Subject: Portable car charger for blue industrial sockets

Our customers run farms, campsites and workshops. Their staff drive electric cars and park beside blue 16 A industrial sockets. We need a portable charging cable, with protection and control built in, that joins such a socket to the car. We expect to sell 20,000 a year.

It must deliver 16 A at 230 V all night. The supply end fits IEC 60309-2, 2P+E, 6 h: 5 mm live pins and a 7 mm earth pin on a 17.5 mm circle. The car end is a Type 2 connector to IEC 62196-2, with a 63 mm nose for 6 mm power and 3 mm signal pins. It must cut off at 30 mA AC or 6 mA DC leakage.

The car should be reachable 3.5 m from the socket. The electronics' housing may be at most 270 x 100 x 60 mm, and the whole product 2.2 kg. It should hang on the 5 mm steel hooks that many sites already have.

It will lie in rain, so IP44, from -25 to +50 °C. Sooner or later somebody drives over the housing; it must survive a car tyre at 2.2 bar. People also drag these things by the cable: allow for 150 N. Plugging into the car should take less than 100 N. Whatever keeps dirt out of the car end must stay attached under a 30 N tug.

A driver should see from 3 m whether it is charging. Our service bench must be able to change the electronics, or a damaged cable complete with its end, with hand tools.

Factory cost should stay under 80 euros. We make electrical accessories, with metal, plastics and rubber shops, board assembly and a cable bench. Plating, castings, extrusions, sheet metal and standard parts come from regular suppliers.

## Design

## What the driveway asks for

1. **Electrical duty.** 230 V x 16 A is 3.7 kW for whole nights. The Type 2 pilot signal announces 16 A with a duty of 16 / 0.6 = 26.7%. Relays open both line and neutral, because a site socket may have its poles reversed. Earth runs through unswitched.
2. **Mechanical duty.** Three loads size the pieces: 0.22 MPa of tyre pressure on the housing, 150 N on either cable and 100 N of push at the connector.

## Where the electronics live

3. **A box in the cable.** Electronics on the plug would save one cable end. But a 270 mm housing of, say, 0.6 kg hangs its weight 135 mm out and puts 0.6 x 9.81 x 0.135 = 0.8 N·m on the socket. A box between two cables can hang on its own hook, which takes that weight off the socket. It measures 240 x 90 x 56 mm.
4. **Cable lengths.** The supply side is 0.63 m between anchors, so little cable lies ahead of the leakage protection. The car side is 3.25 m. Cores of 2.5 mm2 lose about 2 x 4.2 m x 0.0175 / 2.5 x 16 A = 0.9 V. Thicker cores would add mass for little gain.

## Keeping a tyre off the boards

5. **Plastic, not aluminium.** A 2 mm aluminium box at the size limit weighs about 0.53 kg. It also needs end caps and an earth bond. The cost and mass limits both favour moulded PC-ABS V0, which insulates.
6. **Inner walls carry the lid.** A plain roof over a 100 mm wide box, 94 mm clear, reaches the plastic's 55 MPa yield at 5.1 mm thickness. That leaves no margin and moulds slowly. Instead, inner walls 71 mm apart stand in base and lid, and nine beams, 2.6 x 13 mm, cross a 3.5 mm roof. The worst-placed beam carries a 25 mm strip: 0.22 x 25 x 71² / 8 = 3,470 N·mm. With the 14 mm of roof that the light's opening leaves beside it, that is about 22 MPa. Beams 7.5 mm deep would save 5.5 mm of height but see 49 MPa, and on a hot day the charging box reaches 50 + 8 = 58 °C, where I count on only 40 MPa.
7. **Mains at the edges.** Line and neutral run along the power board's long sides, with earth and the pilot between them. Seven identical screw terminals take crimped ring lugs, so service needs no soldering.

## Two faces set by standards

8. **Sockets that make in order.** The earth socket's tip stands 26 mm ahead of the nose's shoulder, line and neutral 24 and the signals 22. Earth therefore makes first, and the pilot breaks first. The sockets are slit phosphor bronze. The power bores are 5.7 mm for a 6 mm pin, so each finger springs 0.15 mm. I estimate 8 N a finger and 47 N to mate.
9. **Loaded from behind.** Potting the sockets would seal them but end any repair. Here each has an O-ring and a collar, trapped between nose and retainer by four screws. Both pieces are PA6-GF30 V0, for stiffness beside warm contacts. The handle's 3 mm front wall sits between the nose's flange and the retainer, so push and pull both pass through plastic faces.
10. **Handle in two shells.** Overmoulding would put a finished 3 m cable in the press. Two PC-ABS shells with six screws close round it on the bench. A collar hoops the split neck.
11. **Plug that screws together.** The pin carrier, one piece with the shroud, screws into the body on a moulded 40 mm thread, up to a hard stop. This saves a ring of case screws. One small screw in a slot stops unscrewing by hand.

## Pull belongs to the jacket

12. **Clamps.** One saddle design serves both box entries and the handle. Its 10 mm arch and the seat's rib leave 9.5 mm for the 11 mm jacket, a squeeze of 1.5 mm. In the plug, a cone closes a collet whose teeth stand at 9.8 mm, so they bite 0.6 mm.
13. **Earth last.** Behind every clamp the earth core has a loop. In the plug, for instance, all three pins are equally far from the clamp, but earth's core is 45.5 mm long against 34.5. If a jacket slips, earth comes taut last.

## Rain, dirt and a visible state

14. **Seals.** The base's tongue squeezes the 2.5 mm gasket to 2.0 mm, or 20%. The six case screws pass inside the gasket, so O-rings seal their towers.
15. **Cover.** A soft TPE cap grips the nose by friction. A 4.5 mm cord ties it to a ring on the bend relief.
16. **Display.** Three lit arcs show the state; their stems reach 6 mm down between the beams to catch the light. A small display, raised to its window on an 8.5 mm pin header, gives detail, and a touch pad behind the lid needs no opening.

## Making 20,000 a year

- **Housings, nose, retainer, saddles, tail collar, lenses and the plug's plastic pieces:** injection moulding. It asks for even walls, draft and cored bosses; slides form the cable holes and lock windows, and unscrewing cores the internal threads.
- **Cap, tether ring, bend relief:** moulded TPE, with only small undercuts.
- **Gasket and grommets:** compression moulded, with flash kept off the sealing faces.
- **Face panel and gland seal:** cut from sheet with a steel-rule die.
- **Terminals:** 140,000 a year pay for a progressive die. Bends keep an inner radius of one thickness.
- **Sockets:** turned, reamed and slit. Induction then softens the crimp barrels, whose walls of 0.7 to 0.8 mm could crack if crimped hard, while a cooled clamp keeps the fingers hard. Silvering comes last.
- **Plug pins:** cold-headed brass, drilled, tapped and nickelled; heading avoids turning a 9.5 mm bar down to 5 or 7 mm.
- **Boards and cables:** boards are etched, placed and soldered; cables are cut, stripped, crimped and pull-tested.
- **Bought:** cable, ring lugs, ferrules, board components, tether cord, screws, spring washers, inserts, O-rings, current and leakage sensors, display, touch foam and coding resistor.

## Assembly, cables first

1. Solder terminals and sensors; screw the power board into the base.
2. Cut the cables. Thread the tether ring, collar and bend relief on one, and the gland pieces and plug body on the other.
3. Slide the retainer up the cores, crimp the sockets, solder the coding resistor, load the nose and screw on the retainer.
4. Lay nose and cable in the lower shell, clamp, seal and close. Snap on the collar and push the tether ring, with cord and cap, into its groove.
5. Press in the plug pins, fit the keeper and tighten the cores. Screw on the body, tighten the gland and fit the lock screw.
6. Fit the grommets, bring both cables into the box and crimp the lugs. Pass line and neutral through the leakage sensor, and line also through the current transformer. Tighten lugs, then saddles.
7. Equip the lid, stand it beside the base, plug in its harness, close and test.

## Verdict on each target

Two needs are still missed: a plug and connector that bear a wheel, and a guard against a hot site socket. The model that follows doesn't have them yet, and both must be in it before release.

- **16 A, 230 V all night at 50 °C:** to be tested. About 5 W lost over 0.07 m2 at 9 W/m2K warms the box's skin by 8 K.
- **Standard faces:** to be tested with gauges; both are drawn to their standards.
- **Leakage trip:** the sensor is rated for 30 mA AC and 6 mA DC; trip to be tested.
- **Reach 3.5 m:** met, 4.07 m between the plug's collet and the handle's clamp.
- **Housing size:** met, 240 x 90 x 56 mm against 270 x 100 x 60 mm.
- **Mass 2.2 kg:** estimated at 1.79 kg as drawn, which leaves 2.2 - 1.79 = 0.41 kg for the changes below; to be weighed with them.
- **5 mm hook:** to be tested. It passes the slot, 6.6 mm at its narrowest, but its tip must stand beside the cable, which leaves only 4.5 mm above the bar.
- **IP44 and -25 °C:** to be tested.
- **Tyre on the housing:** to be tested on a warm box, as a cracked lid could bare mains parts. The beams see 22 MPa against some 40 at 58 °C. Their estimated sag of 0.4 mm stays within the 1.0 mm between beams and interface board.
- **Tyre on plug or connector:** missed. They lie in a wheel's way too, but are not sized for it. The handle's shells, the nose, the plug's body and its pin carrier must be worked out and tested to bare no live part when run over, even if that adds mass.
- **150 N pull:** to be tested at all four clamps.
- **Mating under 100 N:** estimated at 47 N dry; to be tested.
- **30 N on the cover:** 30 / 11 mm2 = 2.7 MPa in the moulded stubs; the cord's welds and the ring's hold in its groove are to be tested.
- **Visible at 3 m:** to be tested in daylight.
- **Service:** met at the box, with six case screws, screwed boards and lugs. A new cable is pushed in first and gets its lugs there, from a hand crimper. The handle is sealed and its sockets are crimped, so it is slower to repair.
- **80 euros:** not costed. The plastic box, common terminal and saddle, moulded threads and headed pins serve it.
- **20,000 a year:** the processes suit it. Heat and time for softening the sockets' barrels are to be set by crimp and hardness trials.
- **Fire risk:** missed. A worn site socket can overheat unnoticed. The plug must get a temperature sensor beside the live pins, on which the box cuts the current. To be worked out are its insulation from the pins, its input on the power board and the supply cable, which the extra cores may make too thick for its clamps.

design.py (build123d, millimetres) builds the pieces and their assembly, and ends with product, the parts list, where each made piece names the folder of its shop programs. Its other words: bodies: what moves as one, the first standing still; joins: how the copies of a body hold; cables: drawn only; order: each copy with the way it comes from, and how far; show: about six seconds of the product at work; yearly: how many are made in a year; spec: the ratings, loads, sizes and flows of such a product; tools: tool points with their payload; harnesses: wires and cables with their ends, holds and runs, cut to length. Part 1 of 2:

FILE: design.py
"""Portable Mode 2 charging cable: CEE 16 A plug, control box, Type 2 vehicle connector."""
from functools import cache
from math import cos, radians, sin, tan

from build123d import *


DRAFT, PIN_DRAFT = 1, 0.6
CABLE_D = 11
PCB, O_SEAT = 1.6, 1.15

# Control box: supply at -x, vehicle at +x
BOX_L, BOX_W, BOX_H, SPLIT = 240, 90, 56, 36
END, WALL, FLOOR, CHEEK, SLANT, CORNER = 104, 2.8, 3.5, 3.2, 8, 6
LID_R, NOTCH_W, CEILING = 10, 64, 52
BEAMS, BEAM_W, BEAM_H = (-72, -53, -34, -16, 16, 24.5, 33, 71, 79.5), 2.6, 13  # carry a car's wheel to the doubled walls
SLOT_X, SLOT_L, SLOT_W, KEYHOLE, HANGER_H = 111.5, 54, 7, 10, 12
TONGUE_IN, TONGUE_H, GROOVE_IN, GROOVE_W, GROOVE_H, RIM = 1.5, 1.8, 1.2, 2.2, 3.8, 4.8
GASKET_W, GASKET_H, GASKET_PIPS = 1.4, 2.5, 24
TOWER_X, TOWER_Y, TOWER_D, TOWER_TOP = 92, 34, 10, 4.4
TOWERS = [(x, y) for x in (-TOWER_X, 0, TOWER_X) for y in (-TOWER_Y, TOWER_Y)]
LINER_Y, RIB, RIB_TOP, RIB_PITCH = 35.5, 1.7, 33, 18
CABLE_Z, ENTRY_D, ENTRY_WALL, GROMMET_D, GROMMET_LIP, GROMMET_SLEEVE = 22, 15, 3.3, 20, 1.8, 8
SADDLE_X, SADDLE_PITCH, SADDLE_W, SADDLE_BORE, SADDLE_DROP, SADDLE_T = 94.5, 24, 8, 10, 3, 3.2
SADDLE_BITE, JACKET_PAST = 0.5, 7  # the jacket ends so far past the middle of its saddle
PANEL_L, PANEL_W, PANEL_T = 203, 66, 0.5
RING_R, RING_W, RING_GAP, RING_TURN, RING_FLANGE_D = 11, 4, 3.4, 105, 28
WINDOW_X, WINDOW_L, WINDOW_W, WINDOW_LAP, LENS_FLANGE = 52, 18, 34, 2.5, 1.2

# Boards
POWER_L, POWER_W, POWER_Z, LANE = 172, 68, 8.2, 25
POWER_HOLES = [(-80, -27), (-80, 27), (80, -27), (80, 27), (4, 0)]
TERMINALS = {"L_IN": (-53, LANE), "N_IN": (-53, -LANE), "PE_IN": (18, 3), "L_OUT": (14, LANE),
             "N_OUT": (14, -LANE), "PE_OUT": (32, 3), "CP": (34, -14)}
TERMINAL_L, TERMINAL_W, TERMINAL_H, TERMINAL_T, TERMINAL_THREAD, TERMINAL_COLLAR = 9, 13, 7, 1.2, 4, 1.3
LEG_W, LEG_L, LEG_HOLE = 1.8, 3.2, 2.4
LEGS = [(i * (TERMINAL_L - LEG_W) / 2, k * (TERMINAL_W - TERMINAL_T) / 2) for i in (-1, 1) for k in (-1, 1)]
LUG_T = 0.8  # a ring lug lies between each terminal and its washer
CT_AT, CT_SIZE = (41, 23), (20, 10, 8, 10.5, 2)  # diameter, bore that passes a crimped lug, thickness, axis height, pins
LEAK_AT, LEAK_SIZE = (66, 0), (23, 13, 9, 12, 4)
PITCH, LEAD_D, LEAD_HOLE = 2.54, 0.8, 1
FACE_X, FACE_L, FACE_W, FACE_Z = 9, 134, 54, 36.4
FACE_HOLES = [(x, y) for x in BEAMS[1::3] for y in (-22.5, 22.5)]
DISPLAY_PINS_X, DISPLAY_SPACER, TOUCH_X = WINDOW_X + 15, 8.5, -43.5
POWER_HEADER, FACE_HEADER = (58, -28), (20, 0)
HARNESS = "GND +5V RUN TEST TRIP ARM LOAD PWM PILOT HEAT SENSE_N SENSE_L MAINS"  # both JST PH headers from pin 1; none is above 5 V
HARNESS_WAYS = len(HARNESS.split())

# Vehicle connector: the nose points along +z from its shoulder, flat toward +y
NOSE_D, NOSE_FLAT, NOSE_L, NOSE_FLOOR = 63, 24.5, 36, -2  # IEC 62196-2 Type 2
WELL_D, WELL_FLAT, WELL_L, TUBE_END = 51.8, 18.9, 35.5, 28  # IEC 62196-2 Type 2
WAYS = {"L": (16, 0), "N": (-16, 0), "PE": (0, 0), "CP": (-8, 11.2), "PP": (8, 11.2)}  # a female face reads CP PP / N PE L1 / L3 L2, flat up
EMPTY_WAYS = [(-8, -13.9), (8, -13.9)]
POWER = dict(tube=13.8, mouth=6.4, seat=9.4, land=9.6, groove=7.5, cord=1.5, collar=11.5, barrel=3.9, wire=2.3,
             tip=24, bore=5.7, band=2.5, relief=6.3, fingers=8.2, slit=1, slit_l=17.5)
EARTH = POWER | dict(tip=26)  # stands ahead, so that earth makes first and breaks last
SIGNAL = dict(tube=9.3, mouth=3.4, seat=5.6, land=5.8, groove=4.5, cord=1, collar=7.5, barrel=2.6, wire=1.2,
              tip=22, bore=2.8, band=2, relief=3.2, fingers=4.4, slit=0.6, slit_l=12)  # set back, so that the pilot breaks first
TIP_PLAY, LEAD_IN, SOCKET_FLOOR, LAND_END, SEAL_Z, BARREL_END, CRIMP_L = 0.4, 0.6, 5, 5, 1.5, -17, 7
RESISTOR_Z, BARRIER_KNEE = -7, (8, 3)
FLANGE_D, FLANGE_FLAT, FLANGE_T = 69, 28.5, 4
LOCK_Z, LOCK_W, LOCK_L = 22, 7, 10
SPIGOT_D, SPIGOT_END, RETAINER_D, RETAINER_FLAT, RETAINER_T, KEY_W = 48, -7.4, 57, 21.5, 3.5, 2
RETAINER_SCREWS = [(-16.5, 11), (16.5, 11), *EMPTY_WAYS]

# Handle: x runs back from the flange along the spine
HEAD_L, BEND_R, BEND, HANDLE_L, SHELL = 62, 55, 30, 180, 3
SECTIONS = [  # along the spine, back, belly, half width, fullness of the back
    (0, 27.5, 33.5, 33.5, 2.7), (18, 28, 33.5, 33, 2.7), (36, 28.5, 32, 31.5, 2.7), (54, 28, 28.5, 28.5, 2.7),
    (72, 25.5, 23.5, 24.5, 2.6), (90, 23.5, 21, 22, 2.5), (109, 22.5, 21, 21, 2.4), (128, 22, 21, 21, 2.3),
    (147, 21.5, 21, 21, 2.2), (165, 20.5, 20.5, 20.5, 2), (HANDLE_L, 17, 17, 17, 2)]
GRIP_FROM, GRIP_PITCH, GRIPS, GRIP_DEPTH = 104, 5.5, 11, 0.7
CREASES = [((6, 11), (42, 10), (84, 1)), ((6, 18), (44, 16), (87, 7)), ((6, 23.5), (44, 23), (90, 11)), ((103, 3), (131, -13), (159, -30))]
SHELL_SCREWS = [(28, 18), (28, -23), (112, 11), (112, -11), (160, 11), (160, -11)]  # along the spine and across it
CLAMP_X = 96  # leaves the cores long enough to slide the retainer back for crimping
NECK_D, NECK_L, BARB_Z, RELIEF_D, RELIEF_FLANGE, RELIEF_BEAD = 24, 10, 7.5, 19, 26, 22
COLLAR_D, RELIEF_START, RELIEF_L, TETHER_Z = 30, -6, 26, 13.5

# Cap and tether ring: their faces lie at z = 0, the tether leaves toward +x
CAP_D, CAP_FLAT, CAP_DEPTH, CAP_WALL, CAP_RIM = 63, 24.5, 34, 2, 3.5
EYE_D, STRAP_T, ROOT_L = 27, 2.5, 10
TETHER_D = 4.5

# Mains plug: the pins point along +z from the shroud's floor, key and earth toward +x
SHROUD_D, SHROUD_BORE, SHROUD_L, PIN_CIRCLE, LIVE_D, EARTH_D = 43.5, 37.9, 37, 17.5, 5, 7  # IEC 60309-2, 16 A 2P+E
PLUG_KEY_W, PLUG_KEY_H = 6, 3.5  # IEC 60309-2
CARRIER_FLOOR, CARRIER_THREAD, CARRIER_END, KEEPER_D, KEEPER_HOLE = -3, 40, -14, 29, 6.4  # the holes pass a ferrule's collar
PIN_SEAT, PIN_END, PIN_HEAD, PIN_WIRE, PIN_WIRE_L, PIN_SCREW = -9, -22, 9.5, 3.5, 9, -17.5
LOCK_SCREW = Pos(0, -24.5, -9) * Rot(90, 0, 0)  # keeps the body from being unscrewed by hand
LOCK_SLOT, FERRULE_D = (13, 3), 2.2  # the slot takes the screw 15 degrees either way
PLUG_COLLAR, PLUG_END, GLAND_THREAD, GLAND_BORE, GLAND_SEAT = 50, -69.5, 37, 30.5, -65.5
PLUG_SKIN = [(22.8, -5.5), (21.3, -32), (17.5, -59)]  # radius, z
NUT_D, NUT_SKIRT, NUT_AF, NUT_L = 43, 10, 34, 22
NUT_SHOULDER, NUT_BORE, NUT_MOUTH, CONE_L, CONE_TAPER = 7.5, 28, 13, 7, 0.6
SEAL_D, SEAL_T, COLLET_D, COLLET_T, COLLET_L, COLLET_BORE, COLLET_GRIP, TOOTH_L = 22, 5, 34, 2.5, 15.5, 12.5, 9.8, 2.5
NUT_Z = PLUG_END - COLLET_T + NUT_SHOULDER  # screwed home: its shoulder clamps the collet's flange on the body's end

BOX = Pos(0, 0, 13.2) * Rot(18, 0, 0)
HANDLE = Pos(-224, -128, 48.1) * Rot(0, 0, 128) * Rot(0, 4, 0) * Rot(22, 0, 0)
PLUG = Pos(187, 54, 37.4) * Rot(0, 0, -28) * Rot(0, 122, 0) * Rot(0, 0, 120)
CAP = Pos(-140, -104, 47) * Rot(-19, 27, 155)

ADD, CUT, KEEP = Mode.ADD, Mode.SUBTRACT, Mode.INTERSECT
STANDING = (Align.CENTER, Align.CENTER, Align.MIN)


def post(d, root, tip, at=((0, 0),), mode=ADD, draft=PIN_DRAFT):
    """Round posts or cored holes along z, d across at the tip and wider at the root."""
    radii = (d / 2 + abs(tip - root) * tan(radians(draft)), d / 2)
    with Locations([(x, y, min(root, tip)) for x, y in at]):
        if draft:
            Cone(*(radii if tip > root else radii[::-1]), abs(tip - root), align=STANDING, mode=mode)
        else:
            Cylinder(d / 2, abs(tip - root), align=STANDING, mode=mode)


def pilot(screw_d, mouth, floor, at=((0, 0),)):
    """Cored holes for tapping screws."""
    post(0.82 * screw_d - 2 * abs(floor - mouth) * tan(radians(PIN_DRAFT)), mouth, floor, at, CUT)


def pad(outline, root, tip, mode=ADD, draft=DRAFT):
    """A pad or pocket along z that has the outline at its root and narrows toward its tip."""
    for face in outline.moved(Pos(0, 0, root)).faces():
        facing = face if face.normal_at().Z * (tip - root) > 0 else -face
        extrude(facing, abs(tip - root), taper=draft, mode=mode)


def oblong(length, width, radius=0, at=((0, 0),)):
    with BuildSketch() as outline:
        with Locations(*at):
            RectangleRounded(length, width, radius) if radius else Rectangle(length, width)
    return outline.sketch


def dee(d, flat, corner=8):
    """The Type 2 outline: a circle with one flat."""
    with BuildSketch() as outline:
        Circle(d / 2)
        split(bisect_by=Plane.XZ.offset(-flat))
        fillet(outline.vertices().group_by(Axis.Y)[-1], corner)
    return outline.sketch


def hexagon(across_flats, radius):
    with BuildSketch() as outline:
        RegularPolygon(across_flats / 2, 6, major_radius=False, rotation=30)
        fillet(outline.vertices(), radius)
    return outline.sketch


def turned(*points, mode=ADD):
    """Revolves a profile of (diameter, z) about z."""
    revolve(Face(Wire.make_polygon([(d / 2, 0, z) for d, z in points])), Axis.Z, mode=mode)


def row(x, y, count, pitch=PITCH):
    return [(x, y + (k - (count - 1) / 2) * pitch) for k in range(count)]


# ---------------------------------------------------------------- control box
def seam(inset):
    return oblong(2 * (END - inset), BOX_W - 2 * inset, CORNER - inset)


def bays(width, radius=0, ends=(-1, 1)):
    """The open rooms beyond the end walls."""
    return oblong(40, width, radius, [(end * (END + 20), 0) for end in ends])


def liners():
    return oblong(2 * TOWER_X, RIB, at=row(0, 0, 2, 2 * LINER_Y))


def cradle(depth):
    """Seat and two bosses under a saddle; the cable runs along x through the origin."""
    bosses = row(0, 0, 2, SADDLE_PITCH)
    with BuildPart() as seat:
        pad(oblong(2.4, SADDLE_PITCH), -depth, -SADDLE_DROP, draft=PIN_DRAFT)
        post(7.4, -depth, -SADDLE_DROP, bosses)
        pilot(3.5, -SADDLE_DROP, -depth, bosses)
        with Locations((0, 0, SADDLE_BITE)):  # the rib bites into the jacket
            Cylinder(SADDLE_BORE / 2, SADDLE_W, rotation=(0, 90, 0), mode=CUT)
    return seat.part


def base_blank():
    with BuildPart() as blank:
        pad(oblong(BOX_L, BOX_W), SPLIT, 0)
        fillet(blank.edges().filter_by(Axis.X).group_by(Axis.Z)[0], 2)
        with BuildSketch(Plane.XZ):
            Polygon((-BOX_L / 2, 0), (SLANT - BOX_L / 2, 0), (-BOX_L / 2, SPLIT - 1), align=None)
        extrude(amount=BOX_W, both=True, mode=CUT)
    return blank.part


def make_base():
    ribs = [((k - 4.5) * RIB_PITCH, side * (LINER_Y + 3.7)) for k in range(10) for side in (-1, 1)]
    with BuildPart() as base:
        add(base_blank())
        pad(seam(TONGUE_IN), SPLIT, SPLIT + TONGUE_H)
        pad(seam(WALL), SPLIT + TONGUE_H, FLOOR, CUT)
        fillet(base.edges().filter_by_position(Axis.Z, FLOOR - 0.01, FLOOR + 0.01), 1.2)
        pad(bays(BOX_W - 2 * CHEEK, 2, [-1]), SPLIT, -1, CUT)
        pad(bays(BOX_W - 2 * CHEEK, 2, [1]), SPLIT, HANGER_H, CUT)
        pad(oblong(11, BOX_W - 2 * CHEEK - 1, 2, [(END + 6, 0)]), HANGER_H, WALL, CUT)
        with BuildSketch(mode=Mode.PRIVATE) as slot:
            with Locations((SLOT_X, 0)):
                SlotOverall(SLOT_L, SLOT_W, rotation=90)
                Circle(KEYHOLE / 2)
        pad(slot.sketch, HANGER_H, 0, CUT)
        pad(liners(), FLOOR, SPLIT, draft=PIN_DRAFT)  # doubled walls, on which the lid bears
        pad(oblong(RIB, 7.4, at=ribs), FLOOR, RIB_TOP, draft=PIN_DRAFT)
        post(TOWER_D, FLOOR, SPLIT, TOWERS)
        post(6.2, 0, SPLIT - TOWER_TOP, TOWERS, CUT)
        post(8.6, SPLIT, SPLIT - O_SEAT, TOWERS, CUT)  # O-ring grooves round lands that bear on the inserts
        post(5, SPLIT - O_SEAT, SPLIT, TOWERS)
        post(3.2, 0, SPLIT, TOWERS, CUT, 0)
        post(6.4, FLOOR, POWER_Z, POWER_HOLES)
        pilot(2.9, POWER_Z, 1.2, POWER_HOLES)
        seat = cradle(CABLE_Z - FLOOR)
        with Locations((-SADDLE_X, 0, CABLE_Z), (SADDLE_X, 0, CABLE_Z)):
            add(seat)
        with Locations((-END, 0, CABLE_Z), (END, 0, CABLE_Z)):
            Cylinder(ENTRY_D / 2, 3 * WALL, rotation=(0, 90, 0), mode=CUT)
    return base.part


def lid_blank(inset=0, top=BOX_H, radius=LID_R, length=BOX_L):
    with BuildPart() as blank:
        pad(oblong(length, BOX_W - 2 * inset), SPLIT, top)
        fillet(blank.edges().filter_by(Axis.X).group_by(Axis.Z)[-1], radius)
    return blank.part


def arcs(play=0):
    with BuildSketch() as ring:
        Circle(RING_R + play)
        Circle(RING_R - RING_W - play, mode=CUT)
        with PolarLocations(RING_R, 3, RING_TURN):
            Rectangle(RING_R, RING_GAP - 2 * play, mode=CUT)
    return ring.sketch


def openings():
    return arcs(0.15) + oblong(WINDOW_L + 0.3, WINDOW_W + 0.3, 1.5, [(WINDOW_X, 0)])


def make_lid():
    with BuildPart() as room:
        pad(seam(RIM) + bays(BOX_W), SPLIT, BOX_H)
        add(lid_blank(CHEEK, CEILING, LID_R - CHEEK, BOX_L + 2), mode=KEEP)
    with BuildPart() as lid:
        add(lid_blank())
        pad(bays(NOTCH_W, 3), SPLIT, BOX_H, CUT)
        pad(seam(GROOVE_IN), SPLIT, SPLIT + GROOVE_H, CUT)
        pad(seam(GROOVE_IN + GROOVE_W), SPLIT + GROOVE_H, SPLIT)
        add(room.part, mode=CUT)
        pad(oblong(PANEL_L + 0.4, PANEL_W + 0.4, 3.2), BOX_H, BOX_H - PANEL_T, CUT)
        pad(openings(), CEILING, BOX_H, CUT, PIN_DRAFT)
        pad(liners(), CEILING + 0.5, SPLIT, draft=PIN_DRAFT)
        pad(oblong(BEAM_W, BOX_W - 2 * RIM + 1, at=[(x, 0) for x in BEAMS]), CEILING, CEILING - BEAM_H, draft=PIN_DRAFT)
        post(TOWER_D - 0.4, CEILING + 1, SPLIT, TOWERS)
        post(3.67, SPLIT, CEILING, TOWERS, CUT)  # 4 at the mouth, for M3 heat-set inserts
        post(5, CEILING, FACE_Z + PCB, FACE_HOLES)
        pilot(2.2, FACE_Z + PCB, CEILING + 0.7, FACE_HOLES)
    return lid.part


def make_gasket():
    middle = GROOVE_IN + GROOVE_W / 2
    pips = [tuple(seam(middle).wire() @ (k / GASKET_PIPS))[:2] for k in range(GASKET_PIPS)]
    with BuildPart() as gasket:
        extrude(seam(middle - GASKET_W / 2) - seam(middle + GASKET_W / 2), GASKET_H)
        post(GROOVE_W + 0.3, 0, GASKET_H, pips, draft=0)  # they grip the lid's groove and keep the gasket upright
    return gasket.part


def make_face_panel():
    with BuildPart() as panel:
        extrude(oblong(PANEL_L, PANEL_W, 3) - openings(), PANEL_T)
    return panel.part


def make_light_ring():
    with BuildPart() as ring:
        post(RING_FLANGE_D, 0, -LENS_FLANGE)
        pad(arcs(), 0, -LENS_FLANGE - 6, draft=PIN_DRAFT)  # stems that catch the light between the beams
        pad(arcs(), 0, BOX_H - CEILING, draft=PIN_DRAFT)
    return ring.part


def make_window():
    with BuildPart() as window:
        pad(oblong(WINDOW_L + 2 * WINDOW_LAP, WINDOW_W + 2 * WINDOW_LAP, 3), 0, -LENS_FLANGE)
        pad(oblong(WINDOW_L, WINDOW_W, 1.5), 0, BOX_H - CEILING)
        pad(oblong(WINDOW_L - 2.4, WINDOW_W - 2.4, 0.6), -LENS_FLANGE, BOX_H - CEILING - 1.5, CUT)
    return window.part


def make_grommet():
    half, bore = ENTRY_WALL / 2, CABLE_D - 0.8
    lip, tip = half + GROMMET_LIP, half + GROMMET_SLEEVE
    with BuildPart() as grommet:  # a tapered sleeve and a flange outside the wall, a barb inside
        turned((bore, tip), (bore + 2, tip), (ENTRY_D, lip), (GROMMET_D - 2, lip), (GROMMET_D, lip - 1), (GROMMET_D, half), (ENTRY_D + 0.6, half),
               (ENTRY_D + 0.6, -half), (ENTRY_D + 2, -half), (ENTRY_D + 2, -half - 0.5), (ENTRY_D - 0.5, -lip), (bore, -lip))
    return grommet.part


def make_saddle():
    ears = row(0, 0, 2, SADDLE_PITCH)
    with BuildPart() as saddle:
        with BuildSketch(Plane.YZ):
            Circle(SADDLE_BORE / 2 + SADDLE_T)
            with Locations((0, SADDLE_T / 2 - SADDLE_DROP)):
                Rectangle(2 * SADDLE_PITCH, SADDLE_T)
            Circle(SADDLE_BORE / 2, mode=CUT)
            Trapezoid(SADDLE_BORE + 1, SADDLE_DROP, 80.5, align=(Align.CENTER, Align.MAX), mode=CUT)
        extrude(amount=SADDLE_W, both=True)
        pad(oblong(SADDLE_W, SADDLE_PITCH + SADDLE_W, 3), -SADDLE_DROP, SADDLE_BORE, KEEP)
        post(3.8, -SADDLE_DROP, SADDLE_T, ears, CUT)
    return saddle.part


def terminal_holes():
    return [(x + u, y + v) for x, y in TERMINALS.values() for u, v in LEGS]


def make_power_board():
    with BuildPart() as board:
        extrude(oblong(POWER_L, POWER_W, 3) - oblong(12, 12, 5, row(0, 0, 2, 2 * TOWER_Y)), PCB)
        post(3.2, 0, PCB, POWER_HOLES, CUT, 0)
        post(LEG_HOLE, 0, PCB, terminal_holes(), CUT, 0)
        post(LEAD_HOLE, 0, PCB, row(*CT_AT, CT_SIZE[-1]) + row(*LEAK_AT, LEAK_SIZE[-1]), CUT, 0)
    return board.part


def make_interface_board():
    with BuildPart() as board:
        extrude(oblong(FACE_L, FACE_W, 3, [(FACE_X, 0)]), PCB)
        post(2.4, 0, PCB, FACE_HOLES, CUT, 0)
        post(LEAD_HOLE, 0, PCB, row(DISPLAY_PINS_X, 0, 4), CUT, 0)
    return board.part


def make_terminal():
    under = TERMINAL_H - TERMINAL_T
    with BuildPart() as terminal:
        with BuildSketch(Plane.YZ):
            RectangleRounded(TERMINAL_W, 2 * TERMINAL_H, 2 * TERMINAL_T)
            RectangleRounded(TERMINAL_W - 2 * TERMINAL_T, 2 * under, TERMINAL_T, mode=CUT)
        extrude(amount=TERMINAL_L / 2, both=True)
        split(bisect_by=Plane.XY.offset(-LEG_L))
        pad(oblong(TERMINAL_L - 2 * LEG_W, 2 * TERMINAL_W), 0, -LEG_L, CUT, 0)
        post(TERMINAL_THREAD + TERMINAL_T, under, under - TERMINAL_COLLAR, draft=0)  # drawn collar, tapped M4
        post(TERMINAL_THREAD, 0, TERMINAL_H, mode=CUT, draft=0)
    return terminal.part


# ---------------------------------------------------------------- vehicle connector
CONTACTS = [(POWER, [WAYS["L"], WAYS["N"]]), (EARTH, [WAYS["PE"]]), (SIGNAL, [WAYS["CP"], WAYS["PP"]])]
TOWARD_PP = Plane((0, 0, 0), x_dir=WAYS["PP"]).location


def lock_windows(reach=9):
    """Four windows through the shroud, toward +x, +y, -x and -y; the car's lock pin enters one."""
    insides = (WELL_D / 2, WELL_FLAT, WELL_D / 2, WELL_D / 2)
    outline = oblong(LOCK_W, LOCK_L, 0.6, [(0, LOCK_Z)]).face()
    return [Solid.extrude_taper(Plane.YZ.offset(r - 1) * outline, (reach, 0, 0), -DRAFT).rotate(Axis.Z, 90 * k) for k, r in enumerate(insides)]


def make_nose():
    floor = NOSE_L - WELL_L
    ease = WELL_L * tan(radians(PIN_DRAFT))
    with BuildSketch() as barriers:  # fence the collars of line and neutral off from earth and pilots
        with BuildLine():
            fence = FilletPolyline(RETAINER_SCREWS[1], BARRIER_KNEE, EMPTY_WAYS[1], radius=4)
        SlotArc(fence.wire(), RIB)
        mirror(about=Plane.YZ)
    with BuildPart() as nose:
        pad(dee(NOSE_D, NOSE_FLAT), 0, NOSE_L, draft=PIN_DRAFT)
        chamfer(nose.edges().group_by(Axis.Z)[-1], 1.5)
        pad(dee(FLANGE_D, FLANGE_FLAT, 11), -FLANGE_T, 0)
        pad(dee(NOSE_D - 3, WELL_FLAT, 1) - dee(SPIGOT_D + 5, NOSE_FLAT), -FLANGE_T, NOSE_FLOOR, CUT)  # cores the shroud's root
        post(SPIGOT_D, -FLANGE_T, SPIGOT_END)
        post(SPIGOT_D - 4, SPIGOT_END, NOSE_FLOOR, mode=CUT)
        post(6.4, NOSE_FLOOR, SPIGOT_END, RETAINER_SCREWS)
        pad(barriers.sketch, NOSE_FLOOR, SPIGOT_END)
        pad(dee(WELL_D + 1.5 * ease, WELL_FLAT + 0.75 * ease, 3), NOSE_L, floor, CUT, PIN_DRAFT)
        post(POWER["tube"] - ease, floor, TUBE_END, EMPTY_WAYS)
        post(POWER["mouth"], TUBE_END, floor + 1, EMPTY_WAYS, CUT)
        for size, ways in CONTACTS:
            post(size["tube"] - ease, floor, TUBE_END, ways)
            post(size["seat"], NOSE_FLOOR, size["tip"] + TIP_PLAY, ways, CUT)
            post(size["land"], NOSE_FLOOR, NOSE_FLOOR + 1.5, ways, CUT, 18)  # leads the O-ring in
            post(size["mouth"], TUBE_END, size["tip"] + TIP_PLAY, ways, CUT, 5)  # guides the pin, so that it can't overbend a finger
        pilot(2.9, SPIGOT_END, NOSE_FLOOR + 1.2, RETAINER_SCREWS)
        add(lock_windows(), mode=CUT)
    return nose.part


def socket_profile(size):
    """Outside of a socket contact as (diameter, z), from its mouth to its crimp barrel."""
    half = size["cord"] * 2 / 3
    return [(size["fingers"] - 0.4, size["tip"]), (size["fingers"], size["tip"] - 0.2), (size["fingers"], LAND_END + 1), (size["land"], LAND_END),
            (size["land"], SEAL_Z + half), (size["groove"], SEAL_Z + half), (size["groove"], SEAL_Z - half), (size["land"], SEAL_Z - half),
            (size["land"], NOSE_FLOOR), (size["collar"], NOSE_FLOOR), (size["collar"], -FLANGE_T), (size["barrel"], -FLANGE_T), (size["barrel"], BARREL_END)]


def socket(size):
    tip = size["tip"]
    with BuildPart() as contact:
        turned((0, tip), *socket_profile(size), (0, BARREL_END))
        post(size["bore"], tip, SOCKET_FLOOR, mode=CUT, draft=0)  # reamed under the car's pin, so the finger tips press
        post(size["relief"], tip - size["band"], SOCKET_FLOOR, mode=CUT, draft=0)  # behind them the pin runs free
        post(size["bore"], tip, tip - LEAD_IN, mode=CUT, draft=30)
        post(size["wire"], BARREL_END, BARREL_END + CRIMP_L, mode=CUT, draft=0)
        with Locations((0, 0, tip)):
            for turn in (0, 90):
                Box(size["collar"], size["slit"], 2 * size["slit_l"], rotation=(0, 0, turn), mode=CUT)
    return contact.part


def make_power_socket():
    return socket(POWER)


def make_earth_socket():
    with BuildPart() as contact:
        add(socket(EARTH))
        with Locations((0, 0, RESISTOR_Z)):
            Cylinder(LEAD_HOLE / 2, EARTH["collar"], rotation=(0, 90, 0), mode=CUT)  # for the coding resistor's lead, ahead of the crimp
    return contact.part


def make_signal_socket():
    return socket(SIGNAL)


def resistor_slot():
    """Lets the retainer pass over the coding resistor."""
    reach = Vector(WAYS["PP"]).length
    return oblong(reach, 3, at=[(reach / 2, 0)]).moved(TOWARD_PP)


def make_retainer():
    back = SPIGOT_END - RETAINER_T
    with BuildPart() as retainer:
        pad(dee(RETAINER_D, RETAINER_FLAT, 16) - oblong(8, KEY_W + 0.5, at=[(-29, 0), (29, 0)]), SPIGOT_END, back, draft=0)
        for size, ways in CONTACTS:
            post(size["barrel"] + 3.8, SPIGOT_END, -FLANGE_T, ways)
            post(size["barrel"] + 0.6, back, -FLANGE_T, ways, CUT)
        post(3.2, back, SPIGOT_END, RETAINER_SCREWS, CUT)
        pad(resistor_slot(), back, -FLANGE_T, CUT)
    return retainer.part


def spine(along, across=0):
    """A place on the handle's centre line: straight head, bend, straight grip."""
    bend = radians(BEND) * BEND_R
    turn = min(max(along - HEAD_L, 0), bend)
    return Pos(HEAD_L, -BEND_R) * Rot(0, 0, -BEND * turn / bend) * Pos(along - HEAD_L - turn, BEND_R + across)


@cache
def handle_form(inset=0):
    """Half of the handle's solid, inset from its skin."""
    wires = []
    for along, back, belly, half, full in SECTIONS:
        end = (along == 0) - (along == HANDLE_L)
        angles = [radians(a) for a in (0, 15, 40, 65)]
        points = [(0, (back - inset) * cos(a) ** (2 / full), (half - inset) * sin(a) ** (2 / full)) for a in angles]
        points += [(0, 0, half - inset)] + [(0, (inset - belly) * cos(a), (half - inset) * sin(a)) for a in angles[::-1]]
        arch = Edge.make_spline(points, [(0, -0.03, 1), (0, -0.03, -1)])
        wire = Wire([arch, Edge.make_line(points[-1], points[0])])
        wires.append(wire.moved(spine(along + end * inset) * Rot(0, end * PIN_DRAFT, 0)))
    return Solid.make_loft(wires)


def shell_screws():
    return [tuple(spine(*at).position)[:2] for at in SHELL_SCREWS]


def shell_seam(width):
    """The middle of a shell's rim, for tongue and groove; on back and belly it runs from the nose's O-ring to the bend relief."""
    outer, inner = (handle_form((SHELL + side * width) / 2).faces().sort_by(Axis.Z)[0] for side in (-1, 1))
    return outer - inner


NECK = spine(HANDLE_L) * Rot(0, 90, 0)


def shell_bores():
    """The seat for the nose's spigot and its O-ring, and the bore for the bend relief."""
    seal, spigot = SPIGOT_D + 2.3, SPIGOT_D + 0.3
    with BuildPart() as front:
        turned((0, -5), (seal, -5), (seal, 2.22), (spigot, 2.2), (spigot, SHELL + 1.5), (0, SHELL + 1.5))
    return [front.part.rotate(Axis.Y, 90), Solid.make_cylinder(RELIEF_D / 2, 2 * NECK_L, Plane(NECK).offset(-NECK_L / 2))]


@cache
def shell():
    with BuildPart() as grooves:
        with BuildSketch(Plane.XY.offset(8)):
            with Locations([spine(GRIP_FROM + k * GRIP_PITCH, 2) for k in range(GRIPS)]):
                SlotOverall(16, 1.8, rotation=55)
            for crease in CREASES:
                SlotArc(Edge.make_three_point_arc(*crease), 1.4)
        extrude(amount=30)
        add(handle_form(GRIP_DEPTH), mode=CUT)
    with BuildPart() as neck:  # the collar snaps over two opposed barbs on each shell
        turned((0, BARB_Z), (NECK_D + 0.7, BARB_Z), (NECK_D - 0.4, NECK_L), (0, NECK_L))
        pad(oblong(6, 2 * NECK_D), 0, NECK_L, KEEP, 0)
        turned((0, -1), (NECK_D, -1), (NECK_D, BARB_Z), (NECK_D - 1, NECK_L), (0, NECK_L))
    with BuildPart() as half:
        add(neck.part.moved(NECK))
        split(bisect_by=Plane(NECK * Pos(0, 0, NECK_L - 0.1) * Rot(0, -DRAFT, 0)), keep=Keep.BOTTOM)
        split(bisect_by=Plane.XY)
        add(handle_form())
        add(handle_form(SHELL), mode=CUT)
        add(grooves.part, mode=CUT)
        pad(oblong(6, KEY_W, at=[(SHELL + 2, 0)]), 31.5, 25.5)  # keys the retainer
        add(shell_bores(), mode=CUT)
    return half.part


def make_upper_shell():
    with BuildPart() as bosses:
        post(6.2, 34, 0, shell_screws())
        pilot(2.9, 0, 24, shell_screws())
        add(handle_form(SHELL / 2), mode=KEEP)
    with BuildPart() as upper:
        add(shell())
        add(bosses.part)
        pad(shell_seam(1.2), 0, 1.5, CUT, 0)
    return upper.part


def make_lower_shell():
    with BuildPart() as bosses:
        add(cradle(30).moved(spine(CLAMP_X)))
        post(9.4, -34, 0, shell_screws())
        add(handle_form(SHELL / 2).mirror(Plane.XY), mode=KEEP)
    with BuildPart() as tongue:
        pad(shell_seam(0.9), 0, 1.1, draft=0)  # leaves room for the sealant
        add(shell_bores(), mode=CUT)
    with BuildPart() as lower:
        add(shell().mirror(Plane.XY))
        add(bosses.part)
        add(tongue.part)
        post(6, -34, -SHELL, shell_screws(), CUT)
        post(3.2, -SHELL, 0, shell_screws(), CUT)
    return lower.part


def make_tail_collar():
    with BuildPart() as collar:
        post(COLLAR_D - 1, 0, NECK_L, draft=3)
        fillet(collar.edges().sort_by(Axis.Z)[-1], 1)
        post(NECK_D - 0.1, 0, BARB_Z, mode=CUT)  # tight on the split neck, which it hoops
        post(NECK_D + 1, NECK_L, BARB_Z, mode=CUT)
    return collar.part


def make_bend_relief():
    front, back = TETHER_Z - STRAP_T / 2, TETHER_Z + STRAP_T / 2
    with BuildPart() as relief:
        turned((0, RELIEF_START), (RELIEF_FLANGE, RELIEF_START), (RELIEF_FLANGE, -SHELL - 0.2), (RELIEF_D + 0.8, -SHELL - 0.2), (RELIEF_D + 0.8, NECK_L),
               (RELIEF_BEAD, NECK_L), (RELIEF_BEAD, front), (RELIEF_D, front), (RELIEF_D, back), (RELIEF_BEAD, back),
               (RELIEF_BEAD, back + 1.5), (RELIEF_D - 2, back + 3), (CABLE_D + 2.5, RELIEF_L), (0, RELIEF_L))
        post(CABLE_D - 1, RELIEF_START, RELIEF_L, mode=CUT)
    return relief.part


def tether_root(edge):
    """A flared web from a rim of that radius, ending in the stub that the tether is welded to."""
    with BuildSketch() as web:
        with Locations((edge, 0)):
            Trapezoid(22, 14, 60, rotation=-90)
    pad(web.sketch, 0, -STRAP_T, draft=0)
    with Locations(Pos(edge + ROOT_L / 2, 0, -STRAP_T / 2) * Rot(0, 90, 0)):
        Cone(1, TETHER_D / 2, ROOT_L)


def make_cap():
    rim = CAP_D / 2 + CAP_RIM
    with BuildPart() as cap:
        pad(dee(CAP_D + 2 * CAP_WALL, CAP_FLAT + CAP_WALL, 10), 0, -CAP_DEPTH - CAP_WALL)
        fillet(cap.edges().group_by(Axis.Z)[0], 3)
        with BuildSketch():  # rim and pull tab
            add(dee(2 * rim, CAP_FLAT + CAP_RIM, 11.5))
            with Locations((-rim, 0)):
                RectangleRounded(9, 22, 4)
        extrude(amount=-STRAP_T)
        tether_root(rim)
        pad(dee(CAP_D + 0.8, CAP_FLAT + 0.4, 8.4), 0, -CAP_DEPTH, CUT, 2)  # grips the nose's tip by 0.7; air leaves by the lock windows
        pad(dee(CAP_D + 2, CAP_FLAT + 1, 9), 0, -1.5, CUT)
    return cap.part


def make_tether_ring():
    with BuildPart() as ring:
        post(EYE_D, 0, -STRAP_T, draft=0)
        tether_root(EYE_D / 2)
        post(RELIEF_D, 0, -STRAP_T, mode=CUT, draft=0)
    return ring.part


# ---------------------------------------------------------------- mains plug
PIN_PLACES = [Rot(0, 0, turn) * Pos(PIN_CIRCLE / 2, 0) for turn in (120, 240, 0)]  # line, neutral, earth
PIN_SPOTS = [tuple(place.position)[:2] for place in PIN_PLACES]


def lock_slot():
    """The side core that forms the carrier's slot for the lock screw."""
    with BuildPart() as core:
        with BuildSketch(Plane(LOCK_SCREW).offset(-9)):
            SlotOverall(*LOCK_SLOT)
        extrude(amount=50, taper=-DRAFT)
    return core.part


def make_pin_carrier():
    outside, inside = SHROUD_D / 2, CARRIER_THREAD - 5
    with BuildPart() as carrier:
        turned((0, 0), (SHROUD_BORE, 0), (SHROUD_BORE + 0.7, SHROUD_L), (SHROUD_D - 1.6, SHROUD_L), (SHROUD_D - 0.7, SHROUD_L - 1),
               (SHROUD_D - 0.6, SHROUD_L - 6), (SHROUD_D, SHROUD_L - 6), (SHROUD_D, CARRIER_FLOOR),
               (CARRIER_THREAD, CARRIER_FLOOR), (CARRIER_THREAD, CARRIER_END), (inside + 0.4, CARRIER_END), (inside, CARRIER_FLOOR), (0, CARRIER_FLOOR))
        with BuildSketch(Plane.YZ.offset(outside - 1)):  # key
            with Locations((0, SHROUD_L - 7)):
                Rectangle(PLUG_KEY_W, 7)
        extrude(amount=PLUG_KEY_H + 1, taper=DRAFT)
        fillet(carrier.faces().sort_by(Axis.X)[-1].edges().filter_by(Axis.Z), PLUG_KEY_W / 2 - 0.1)
        for d, spot in zip((LIVE_D, LIVE_D, EARTH_D), PIN_SPOTS):
            post(d + 4, CARRIER_FLOOR, PIN_SEAT, [spot])
            post(d - 0.1, 0, CARRIER_FLOOR, [spot], CUT, 0)
            post(d - 0.1, PIN_SEAT, CARRIER_FLOOR, [spot], CUT)
        post(6, CARRIER_FLOOR, PIN_END)
        for turn in (60, 180, 300):  # barriers between the terminals
            pad(oblong(13, RIB, at=[(8.5, 0)]).rotate(Axis.Z, turn), CARRIER_FLOOR, PIN_END, draft=PIN_DRAFT)
        pilot(2.9, PIN_END, CARRIER_FLOOR - 2)
        add(lock_slot(), mode=CUT)
    return carrier.part


def pin_profile(d):
    return [(0, SHROUD_L), (d - 2.4, SHROUD_L), (d - 0.8, SHROUD_L - 0.7), (d, SHROUD_L - 2), (d, PIN_SEAT), (PIN_HEAD, PIN_SEAT),
            (PIN_HEAD, PIN_END), (PIN_WIRE, PIN_END), (PIN_WIRE, PIN_END + PIN_WIRE_L), (0, PIN_END + PIN_WIRE_L)]


def pin(d):
    with BuildPart() as contact:
        turned(*pin_profile(d))
        with Locations((0, 0, PIN_SCREW)):
            Cylinder(1.5, PIN_HEAD, rotation=(0, 90, 0), align=STANDING, mode=CUT)  # M3
    return contact.part


def make_live_pin():
    return pin(LIVE_D)


def make_earth_pin():
    return pin(EARTH_D)


def make_pin_keeper():
    with BuildPart() as keeper:
        post(KEEPER_D, 0, -RETAINER_T)
        post(KEEPER_HOLE, -RETAINER_T, 0, PIN_SPOTS, CUT, 10)
        post(3.2, -RETAINER_T, 0, mode=CUT)
    return keeper.part


def make_plug_body():
    with BuildPart() as body:
        with BuildSketch(Plane.XZ):
            with BuildLine():
                skin = ThreePointArc(*PLUG_SKIN)
                Polyline(skin @ 1, (GLAND_THREAD / 2, NUT_Z + 4), (GLAND_THREAD / 2, PLUG_END), (0, PLUG_END), (0, 0),
                         (PLUG_COLLAR / 2, 0), (PLUG_COLLAR / 2, -4), skin @ 0)
            make_face()
        revolve(axis=Axis.Z)
        for k in range(6):  # thumb grooves
            spot = skin @ (0.6 + 0.065 * k)
            with Locations((-1, 0, spot.Y)):
                Torus(spot.X + 1.3, 1, rotation=(0, 0, 180), mode=CUT)
        with BuildSketch(Plane.XZ):
            Polygon((22, -0.5), (22, -5), (26, -5), (26.5, -10), (29, -10), (32, -4), (31, -0.5), align=None)  # thumb lug
            with BuildLine():  # the socket's lid hooks behind this horn
                curl = ThreePointArc((-21.5, -15), (-23.5, -26), (-30, -36))
                Polyline(curl @ 1, (-29, -38), (-19, -37), (-19, -15), curl @ 0)
            make_face()
        extrude(amount=1.9, both=True)
        with BuildSketch(LOCK_SCREW):
            Circle(2.6)
        extrude(amount=-4, taper=-DRAFT)
        with Locations(LOCK_SCREW):
            Hole(0.9, 5)
        seat = CARRIER_FLOOR - O_SEAT  # for the O-ring
        turned((0, 0), (SHROUD_D + 0.7, 0), (SHROUD_D + 0.6, seat), (CARRIER_THREAD, seat), (CARRIER_THREAD, CARRIER_END), (36.8, CARRIER_END),  # stops on the carrier's end
               (36.3, -34), (33.5, -46), (30, -58), (29.5, GLAND_SEAT + 2.5), (14, GLAND_SEAT + 2.5), (13.8, GLAND_SEAT),
               (GLAND_BORE, GLAND_SEAT), (GLAND_BORE + 0.3, PLUG_END), (0, PLUG_END), mode=CUT)
    return body.part


def cone(z):
    """Diameter of the gland nut's cone at a height in the plug."""
    return NUT_MOUTH + CONE_TAPER * (z - NUT_Z + NUT_L)


def make_gland_nut():
    wide, top, floor = NUT_MOUTH + CONE_TAPER * CONE_L, CONE_L - NUT_L, 3 - NUT_L
    with BuildPart() as nut:
        post(NUT_D - 0.4, 0, -NUT_SKIRT, draft=DRAFT)
        pad(hexagon(NUT_AF, 2), -NUT_SKIRT, -NUT_L)
        chamfer(nut.edges().group_by(Axis.Z)[0], 1)
        turned((0, 0), (GLAND_THREAD, 0), (GLAND_THREAD, -NUT_SHOULDER), (NUT_BORE, -NUT_SHOULDER), (NUT_BORE - 0.4, floor), (wide + 4, floor),
               (wide + 3.6, top), (wide, top), (NUT_MOUTH, -NUT_L), (0, -NUT_L), mode=CUT)  # thread, shoulder and cone, all round so that the core unscrews
    return nut.part


def make_collet():
    """Its flange squeezes the seal by a fifth. The jacket spreads its fingers; the nut's cone forces them back, and their teeth into the jacket."""
    tooth = TOOTH_L - COLLET_L
    with BuildPart() as collet:
        turned((COLLET_BORE, 0), (COLLET_D, 0), (COLLET_D - 0.2, -COLLET_T), (16, -COLLET_T), (cone(PLUG_END + tooth), tooth), (cone(PLUG_END - COLLET_L), -COLLET_L),
               (CABLE_D + 0.4, -COLLET_L), (COLLET_GRIP, tooth - 0.5), (COLLET_GRIP, tooth), (COLLET_BORE - 0.5, tooth))
        with BuildSketch(Plane.XY.offset(-COLLET_L)):
            with PolarLocations(7, 6):
                Rectangle(6, 1.6)
        extrude(amount=COLLET_L - COLLET_T - 1, taper=DRAFT, mode=CUT)
    return collet.part


def make_gland_seal():
    with BuildPart() as seal:
        turned((CABLE_D - 0.8, 0), (SEAL_D, 0), (SEAL_D, -SEAL_T), (CABLE_D - 0.8, -SEAL_T))
    return seal.part


# ---------------------------------------------------------------- bought parts
def screw(d, length, head, high, point=0.15):
    with BuildPart() as pan:
        turned((0, high), (0.6 * head, high), (head, high / 2), (head, 0), (d, 0), (d, point * d - length), ((1 - point) * d, -length), (0, -length))
        with Locations((0, 0, high)):
            for turn in (0, 90):
                Box(0.5 * head, 0.2 * d, high, rotation=(0, 0, turn), mode=CUT)
    return pan.part


def tapping(d, length):
    return screw(d, length, 1.9 * d, 0.83 * d, 0.8)


def tube(d, bore, z0, z1):
    with BuildPart() as ring:
        turned((bore, z0), (d, z0), (d, z1), (bore, z1))
    return ring.part


def o_ring(bore, cord):
    return Torus((bore + cord) / 2, cord / 2)


def ring_sensor(d, bore, thick, height, pins):
    with BuildPart() as sensor:
        with BuildSketch(Plane.YZ):
            Rectangle(0.75 * d, height, align=(Align.CENTER, Align.MIN))
            with Locations((0, height)):
                Circle(d / 2)
                Circle(bore / 2, mode=CUT)
        extrude(amount=thick / 2, both=True)
        post(LEAD_D, 0, -LEG_L, row(0, 0, pins), draft=0)
    return sensor.part


def make_display():
    with BuildPart() as display:
        pad(oblong(33.5, 35.5, 1, [(WINDOW_X, 0)]), 0, 1.8, draft=0)
        pad(oblong(23, 34.5, at=[(WINDOW_X, 0)]), 1.8, 3.3, draft=0)
        pad(oblong(PITCH, 4 * PITCH, at=[(DISPLAY_PINS_X, 0)]), 0, -DISPLAY_SPACER, draft=0)
        post(LEAD_D, 0, -DISPLAY_SPACER - LEG_L, row(DISPLAY_PINS_X, 0, 4), draft=0)
    return display.part


def make_resistor():
    """One lead lies in the earth socket's cross hole, the other in the barrel of PP, which takes no core."""
    lead, turn = 0.3, BARREL_END - 3
    start, far = (-EARTH["barrel"] / 2, RESISTOR_Z - LEAD_HOLE / 2 + lead), Vector(WAYS["PP"]).length - SIGNAL["wire"] / 2 + lead
    with BuildPart() as resistor:
        with BuildLine(Plane.XZ) as path:
            FilletPolyline(start, (far / 2, start[1]), (far / 2, turn), (far, turn), (far, BARREL_END + 5), radius=1)
        with BuildSketch(path.line ^ 0):
            Circle(lead)
        sweep()
        with Locations((far / 2, 0, (start[1] + turn) / 2)):
            Cylinder(1.3, 6.5)
    return resistor.part

# ---------------------------------------------------------------- places
NOSE = HANDLE * Pos(-FLANGE_T, 0) * Rot(0, -90, 0)
TAIL = HANDLE * NECK
EYE = TAIL * Pos(0, 0, TETHER_Z + STRAP_T / 2) * Rot(0, 0, 200)
DECK = BOX * Pos(0, 0, POWER_Z + PCB)
OVER = Rot(180, 0, 0)
LUGS = {name: DECK * Pos(*at, TERMINAL_H) * Rot(0, 0, 180 * name.endswith("IN")) for name, at in TERMINALS.items()}
SADDLES = [BOX * Pos(-SADDLE_X, 0, CABLE_Z), BOX * Pos(SADDLE_X, 0, CABLE_Z), HANDLE * spine(CLAMP_X)]
SOCKETS = {name: NOSE * Pos(*at) for name, at in WAYS.items()}

if __name__ == "__main__":
    terminal, saddle, grommet = make_terminal(), make_saddle(), make_grommet()
    power_socket, signal_socket, live_pin = make_power_socket(), make_signal_socket(), make_live_pin()
    case_screw, lug_screw, pin_screw = screw(3, 10, 5.6, 2.4), screw(4, 6, 8, 3.1), screw(3, 6, 5.6, 2.4)
    lid_screw, board_screw, long_screw, saddle_screw = tapping(2.2, 6.5), tapping(2.9, 8), tapping(2.9, 9.5), tapping(3.5, 13)
    assembly = Compound(children=[
        BOX * make_base(),  # Base-1
        BOX * make_lid(),  # Lid-1
        BOX * Pos(0, 0, SPLIT + GROOVE_H - GASKET_H) * make_gasket(),  # Gasket-1
        BOX * Pos(0, 0, BOX_H - PANEL_T) * make_face_panel(),  # Face panel-1
        BOX * Pos(0, 0, CEILING) * make_light_ring(),  # Light ring-1
        BOX * Pos(WINDOW_X, 0, CEILING) * make_window(),  # Window-1
        *[BOX * Pos(*at, SPLIT) * OVER * tube(4, 3, -6, 0) for at in TOWERS],  # Insert
        *[BOX * Pos(*at, SPLIT - TOWER_TOP) * OVER * case_screw for at in TOWERS],  # Case screw
        *[BOX * Pos(*at, SPLIT - O_SEAT / 2) * o_ring(5, 1.5) for at in TOWERS],  # Tower seal
        *[BOX * Pos(end * (END - 1.4), 0, CABLE_Z) * Rot(0, 90 * end, 0) * grommet for end in (-1, 1)],  # Grommet
        *[place * saddle for place in SADDLES],  # Saddle
        *[place * Pos(*at, SADDLE_T - SADDLE_DROP) * saddle_screw for place in SADDLES for at in row(0, 0, 2, SADDLE_PITCH)],  # Saddle screw
        BOX * Pos(0, 0, POWER_Z) * make_power_board(),  # Power board-1
        *[DECK * Pos(*at) * board_screw for at in POWER_HOLES],  # Board screw
        *[DECK * Pos(*at) * terminal for at in TERMINALS.values()],  # Terminal
        *[place * Pos(0, 0, LUG_T) * tube(8, 4.3, 0, 0.5) for place in LUGS.values()],  # Spring washer
        *[place * Pos(0, 0, LUG_T + 0.5) * lug_screw for place in LUGS.values()],  # Terminal screw
        DECK * Pos(*CT_AT) * ring_sensor(*CT_SIZE),  # Current transformer-1
        DECK * Pos(*LEAK_AT) * ring_sensor(*LEAK_SIZE),  # Leakage sensor-1
        BOX * Pos(0, 0, FACE_Z) * make_interface_board(),  # Interface board-1
        BOX * Pos(0, 0, FACE_Z + PCB + DISPLAY_SPACER) * make_display(),  # Display-1
        BOX * Pos(TOUCH_X, 0, FACE_Z + PCB) * Box(13, 13, 15, align=STANDING),  # Touch pad-1
        *[BOX * Pos(*at, FACE_Z) * OVER * lid_screw for at in FACE_HOLES],  # Lid screw
        NOSE * make_nose(),  # Nose-1
        *[SOCKETS[name] * power_socket for name in ("L", "N")],  # Power socket
        SOCKETS["PE"] * TOWARD_PP * make_earth_socket(),  # Earth socket-1
        *[SOCKETS[name] * signal_socket for name in ("CP", "PP")],  # Signal socket
        *[SOCKETS[name] * Pos(0, 0, SEAL_Z) * o_ring(POWER["groove"], POWER["cord"]) for name in ("L", "N", "PE")],  # Power seal
        *[SOCKETS[name] * Pos(0, 0, SEAL_Z) * o_ring(SIGNAL["groove"], SIGNAL["cord"]) for name in ("CP", "PP")],  # Signal seal
        SOCKETS["PE"] * TOWARD_PP * make_resistor(),  # Coding resistor-1
        NOSE * make_retainer(),  # Retainer-1
        *[NOSE * Pos(*at, SPIGOT_END - RETAINER_T) * OVER * long_screw for at in RETAINER_SCREWS],  # Retainer screw
        NOSE * Pos(0, 0, -FLANGE_T - 1) * o_ring(SPIGOT_D, 1.5),  # Nose seal-1
        HANDLE * make_upper_shell(),  # Upper shell-1
        HANDLE * make_lower_shell(),  # Lower shell-1
        *[HANDLE * Pos(*at, -SHELL) * OVER * long_screw for at in shell_screws()],  # Shell screw
        TAIL * make_tail_collar(),  # Tail collar-1
        TAIL * make_bend_relief(),  # Bend relief-1
        EYE * make_tether_ring(),  # Tether ring-1
        CAP * make_cap(),  # Cap-1
        PLUG * make_pin_carrier(),  # Pin carrier-1
        *[PLUG * place * live_pin for place in PIN_PLACES[:2]],  # Live pin
        PLUG * PIN_PLACES[2] * make_earth_pin(),  # Earth pin-1
        *[PLUG * place * Pos(FERRULE_D - PIN_WIRE / 2 + 6, 0, PIN_SCREW) * Rot(0, 90, 0) * pin_screw for place in PIN_PLACES],  # Pin screw
        PLUG * Pos(0, 0, PIN_END) * make_pin_keeper(),  # Pin keeper-1
        PLUG * Pos(0, 0, PIN_END - RETAINER_T) * OVER * long_screw,  # Keeper screw-1
        PLUG * Pos(0, 0, CARRIER_FLOOR - O_SEAT / 2) * o_ring(CARRIER_THREAD, 1.5),  # Plug seal-1
        PLUG * make_plug_body(),  # Plug body-1
        PLUG * LOCK_SCREW * lid_screw,  # Lock screw-1
        PLUG * Pos(0, 0, GLAND_SEAT) * make_gland_seal(),  # Gland seal-1
        PLUG * Pos(0, 0, PLUG_END) * make_collet(),  # Collet-1
        PLUG * Pos(0, 0, NUT_Z) * make_gland_nut(),  # Gland nut-1
    ])


SUPPLY_L, VEHICLE_L = 630, 3250  # from anchor to anchor
SUPPLY_LAY = [
    (83, 70, 137), (31, 139, 49), (-38, 177, 9), (-111, 189, 6), (-183, 169, 7), (-219, 124, 25), (-227, 65, 36), (-192, 15, 26)]
VEHICLE_LAY = [
    (124, 46, 6), (173, 67, 6), (229, 91, 6), (251, 133, 8), (213, 166, 7), (143, 160, 7), (66, 147, 7), (-18, 128, 7),
    (-118, 148, 7), (-202, 146, 7), (-253, 99, 7), (-307, 46, 26), (-245, 31, 48), (-152, 38, 19), (-69, 55, 6), (13, 67, 7),
    (44, 107, 7), (-14, 128, 6), (-90, 113, 6), (-168, 93, 6), (-235, 70, 13), (-269, 24, 12), (-199, -14, 8), (-97, 7, 7),
    (-2, 47, 7), (70, 106, 7), (113, 145, 14), (104, 188, 27), (48, 209, 43), (-30, 216, 28), (-131, 218, 12), (-203, 197, 14),
    (-219, 134, 40), (-218, 72, 59), (-173, 42, 43), (-92, 66, 33), (-14, 100, 36), (61, 132, 38), (86, 186, 31), (85, 232, 24),
    (28, 242, 38), (-48, 213, 42), (-126, 176, 47), (-205, 147, 66), (-258, 102, 68)]
TETHER_LAY = [(-249, 33, 64), (-221, 3, 98), (-200, -30, 112), (-192, -62, 110), (-204, -73, 88), (-198, -72, 72)]  # lets the cap pass the nose's tip


def spot(place, *point):
    return list((place * Pos(*point)).position)


def way(place, *direction):
    return list((place * Pos(*direction)).position - place.position)


def via(place, point, direction=(1, 0, 0)):
    return ["charger", spot(place, *point), way(place, *direction)]


def tether():
    start, end = via(EYE, (EYE_D / 2 + ROOT_L, 0, -STRAP_T / 2)), via(CAP, (CAP_D / 2 + CAP_RIM + ROOT_L, 0, -STRAP_T / 2), (-1, 0, 0))
    points = [Vector(p) for p in (start[1], *TETHER_LAY, end[1])]
    lay = [["charger", list(p), list((p - a).normalized() + (b - p).normalized())] for a, p, b in zip(points, points[1:], points[2:])]
    return {"d": TETHER_D, "finish": "black rubber", "through": [start, *lay, end]}


# ---------------------------------------------------------------- wiring
SUPPLY_CORES = {"L": ("brown 2.5 mm2", 16), "N": ("blue 2.5 mm2", 16), "PE": ("green-yellow 2.5 mm2", 0)}  # core, amps
VEHICLE_CORES = SUPPLY_CORES | {"CP": ("white 0.5 mm2", 0.012)}
INLET, OUTLET, CLAMP = (place * Pos(0, 0, SADDLE_BITE / 2) for place in SADDLES)
JACKET_END, COLLET_TEETH = GLAND_SEAT + 5.5, PLUG_END + TOOTH_L - COLLET_L


def led(place, *points):
    return [spot(place, *point) for point in points]


def dressed(start, length, points, end, place=BOX):
    """A core that is bent to shape by hand."""
    return {"via": [start, length, *led(place, *points), end], "dressed": True}


def station(by, place, at=(0, 0, 0), along=(1, 0, 0), **words):
    return {"by": by, "at": spot(place, *at), "along": way(place, *along), **words}


def jacket_end(copy, place, at, along=(1, 0, 0), **words):
    """The jacket runs whole as far as this piece, which is screwed on once the cable is threaded."""
    return station("strip", place, at, along, drawn=copy, after=copy, fitted_in_place=True, **words)


def wire_end(on, by, place, out, **words):
    return {"on": on, "by": by, "at": list(place.position), "out": way(place, *out), **words}


def lugs(after, *names):
    """Insulated crimp rings under the terminal screws: blue on 2.5 mm2, red on the pilot."""
    return {name: wire_end(f"Terminal-{k}", "ring M4", place, (1, 0, 0), row=way(BOX, 0, 0, 1), after=after)
            for k, (name, place) in enumerate(LUGS.items(), 1) if name in names}
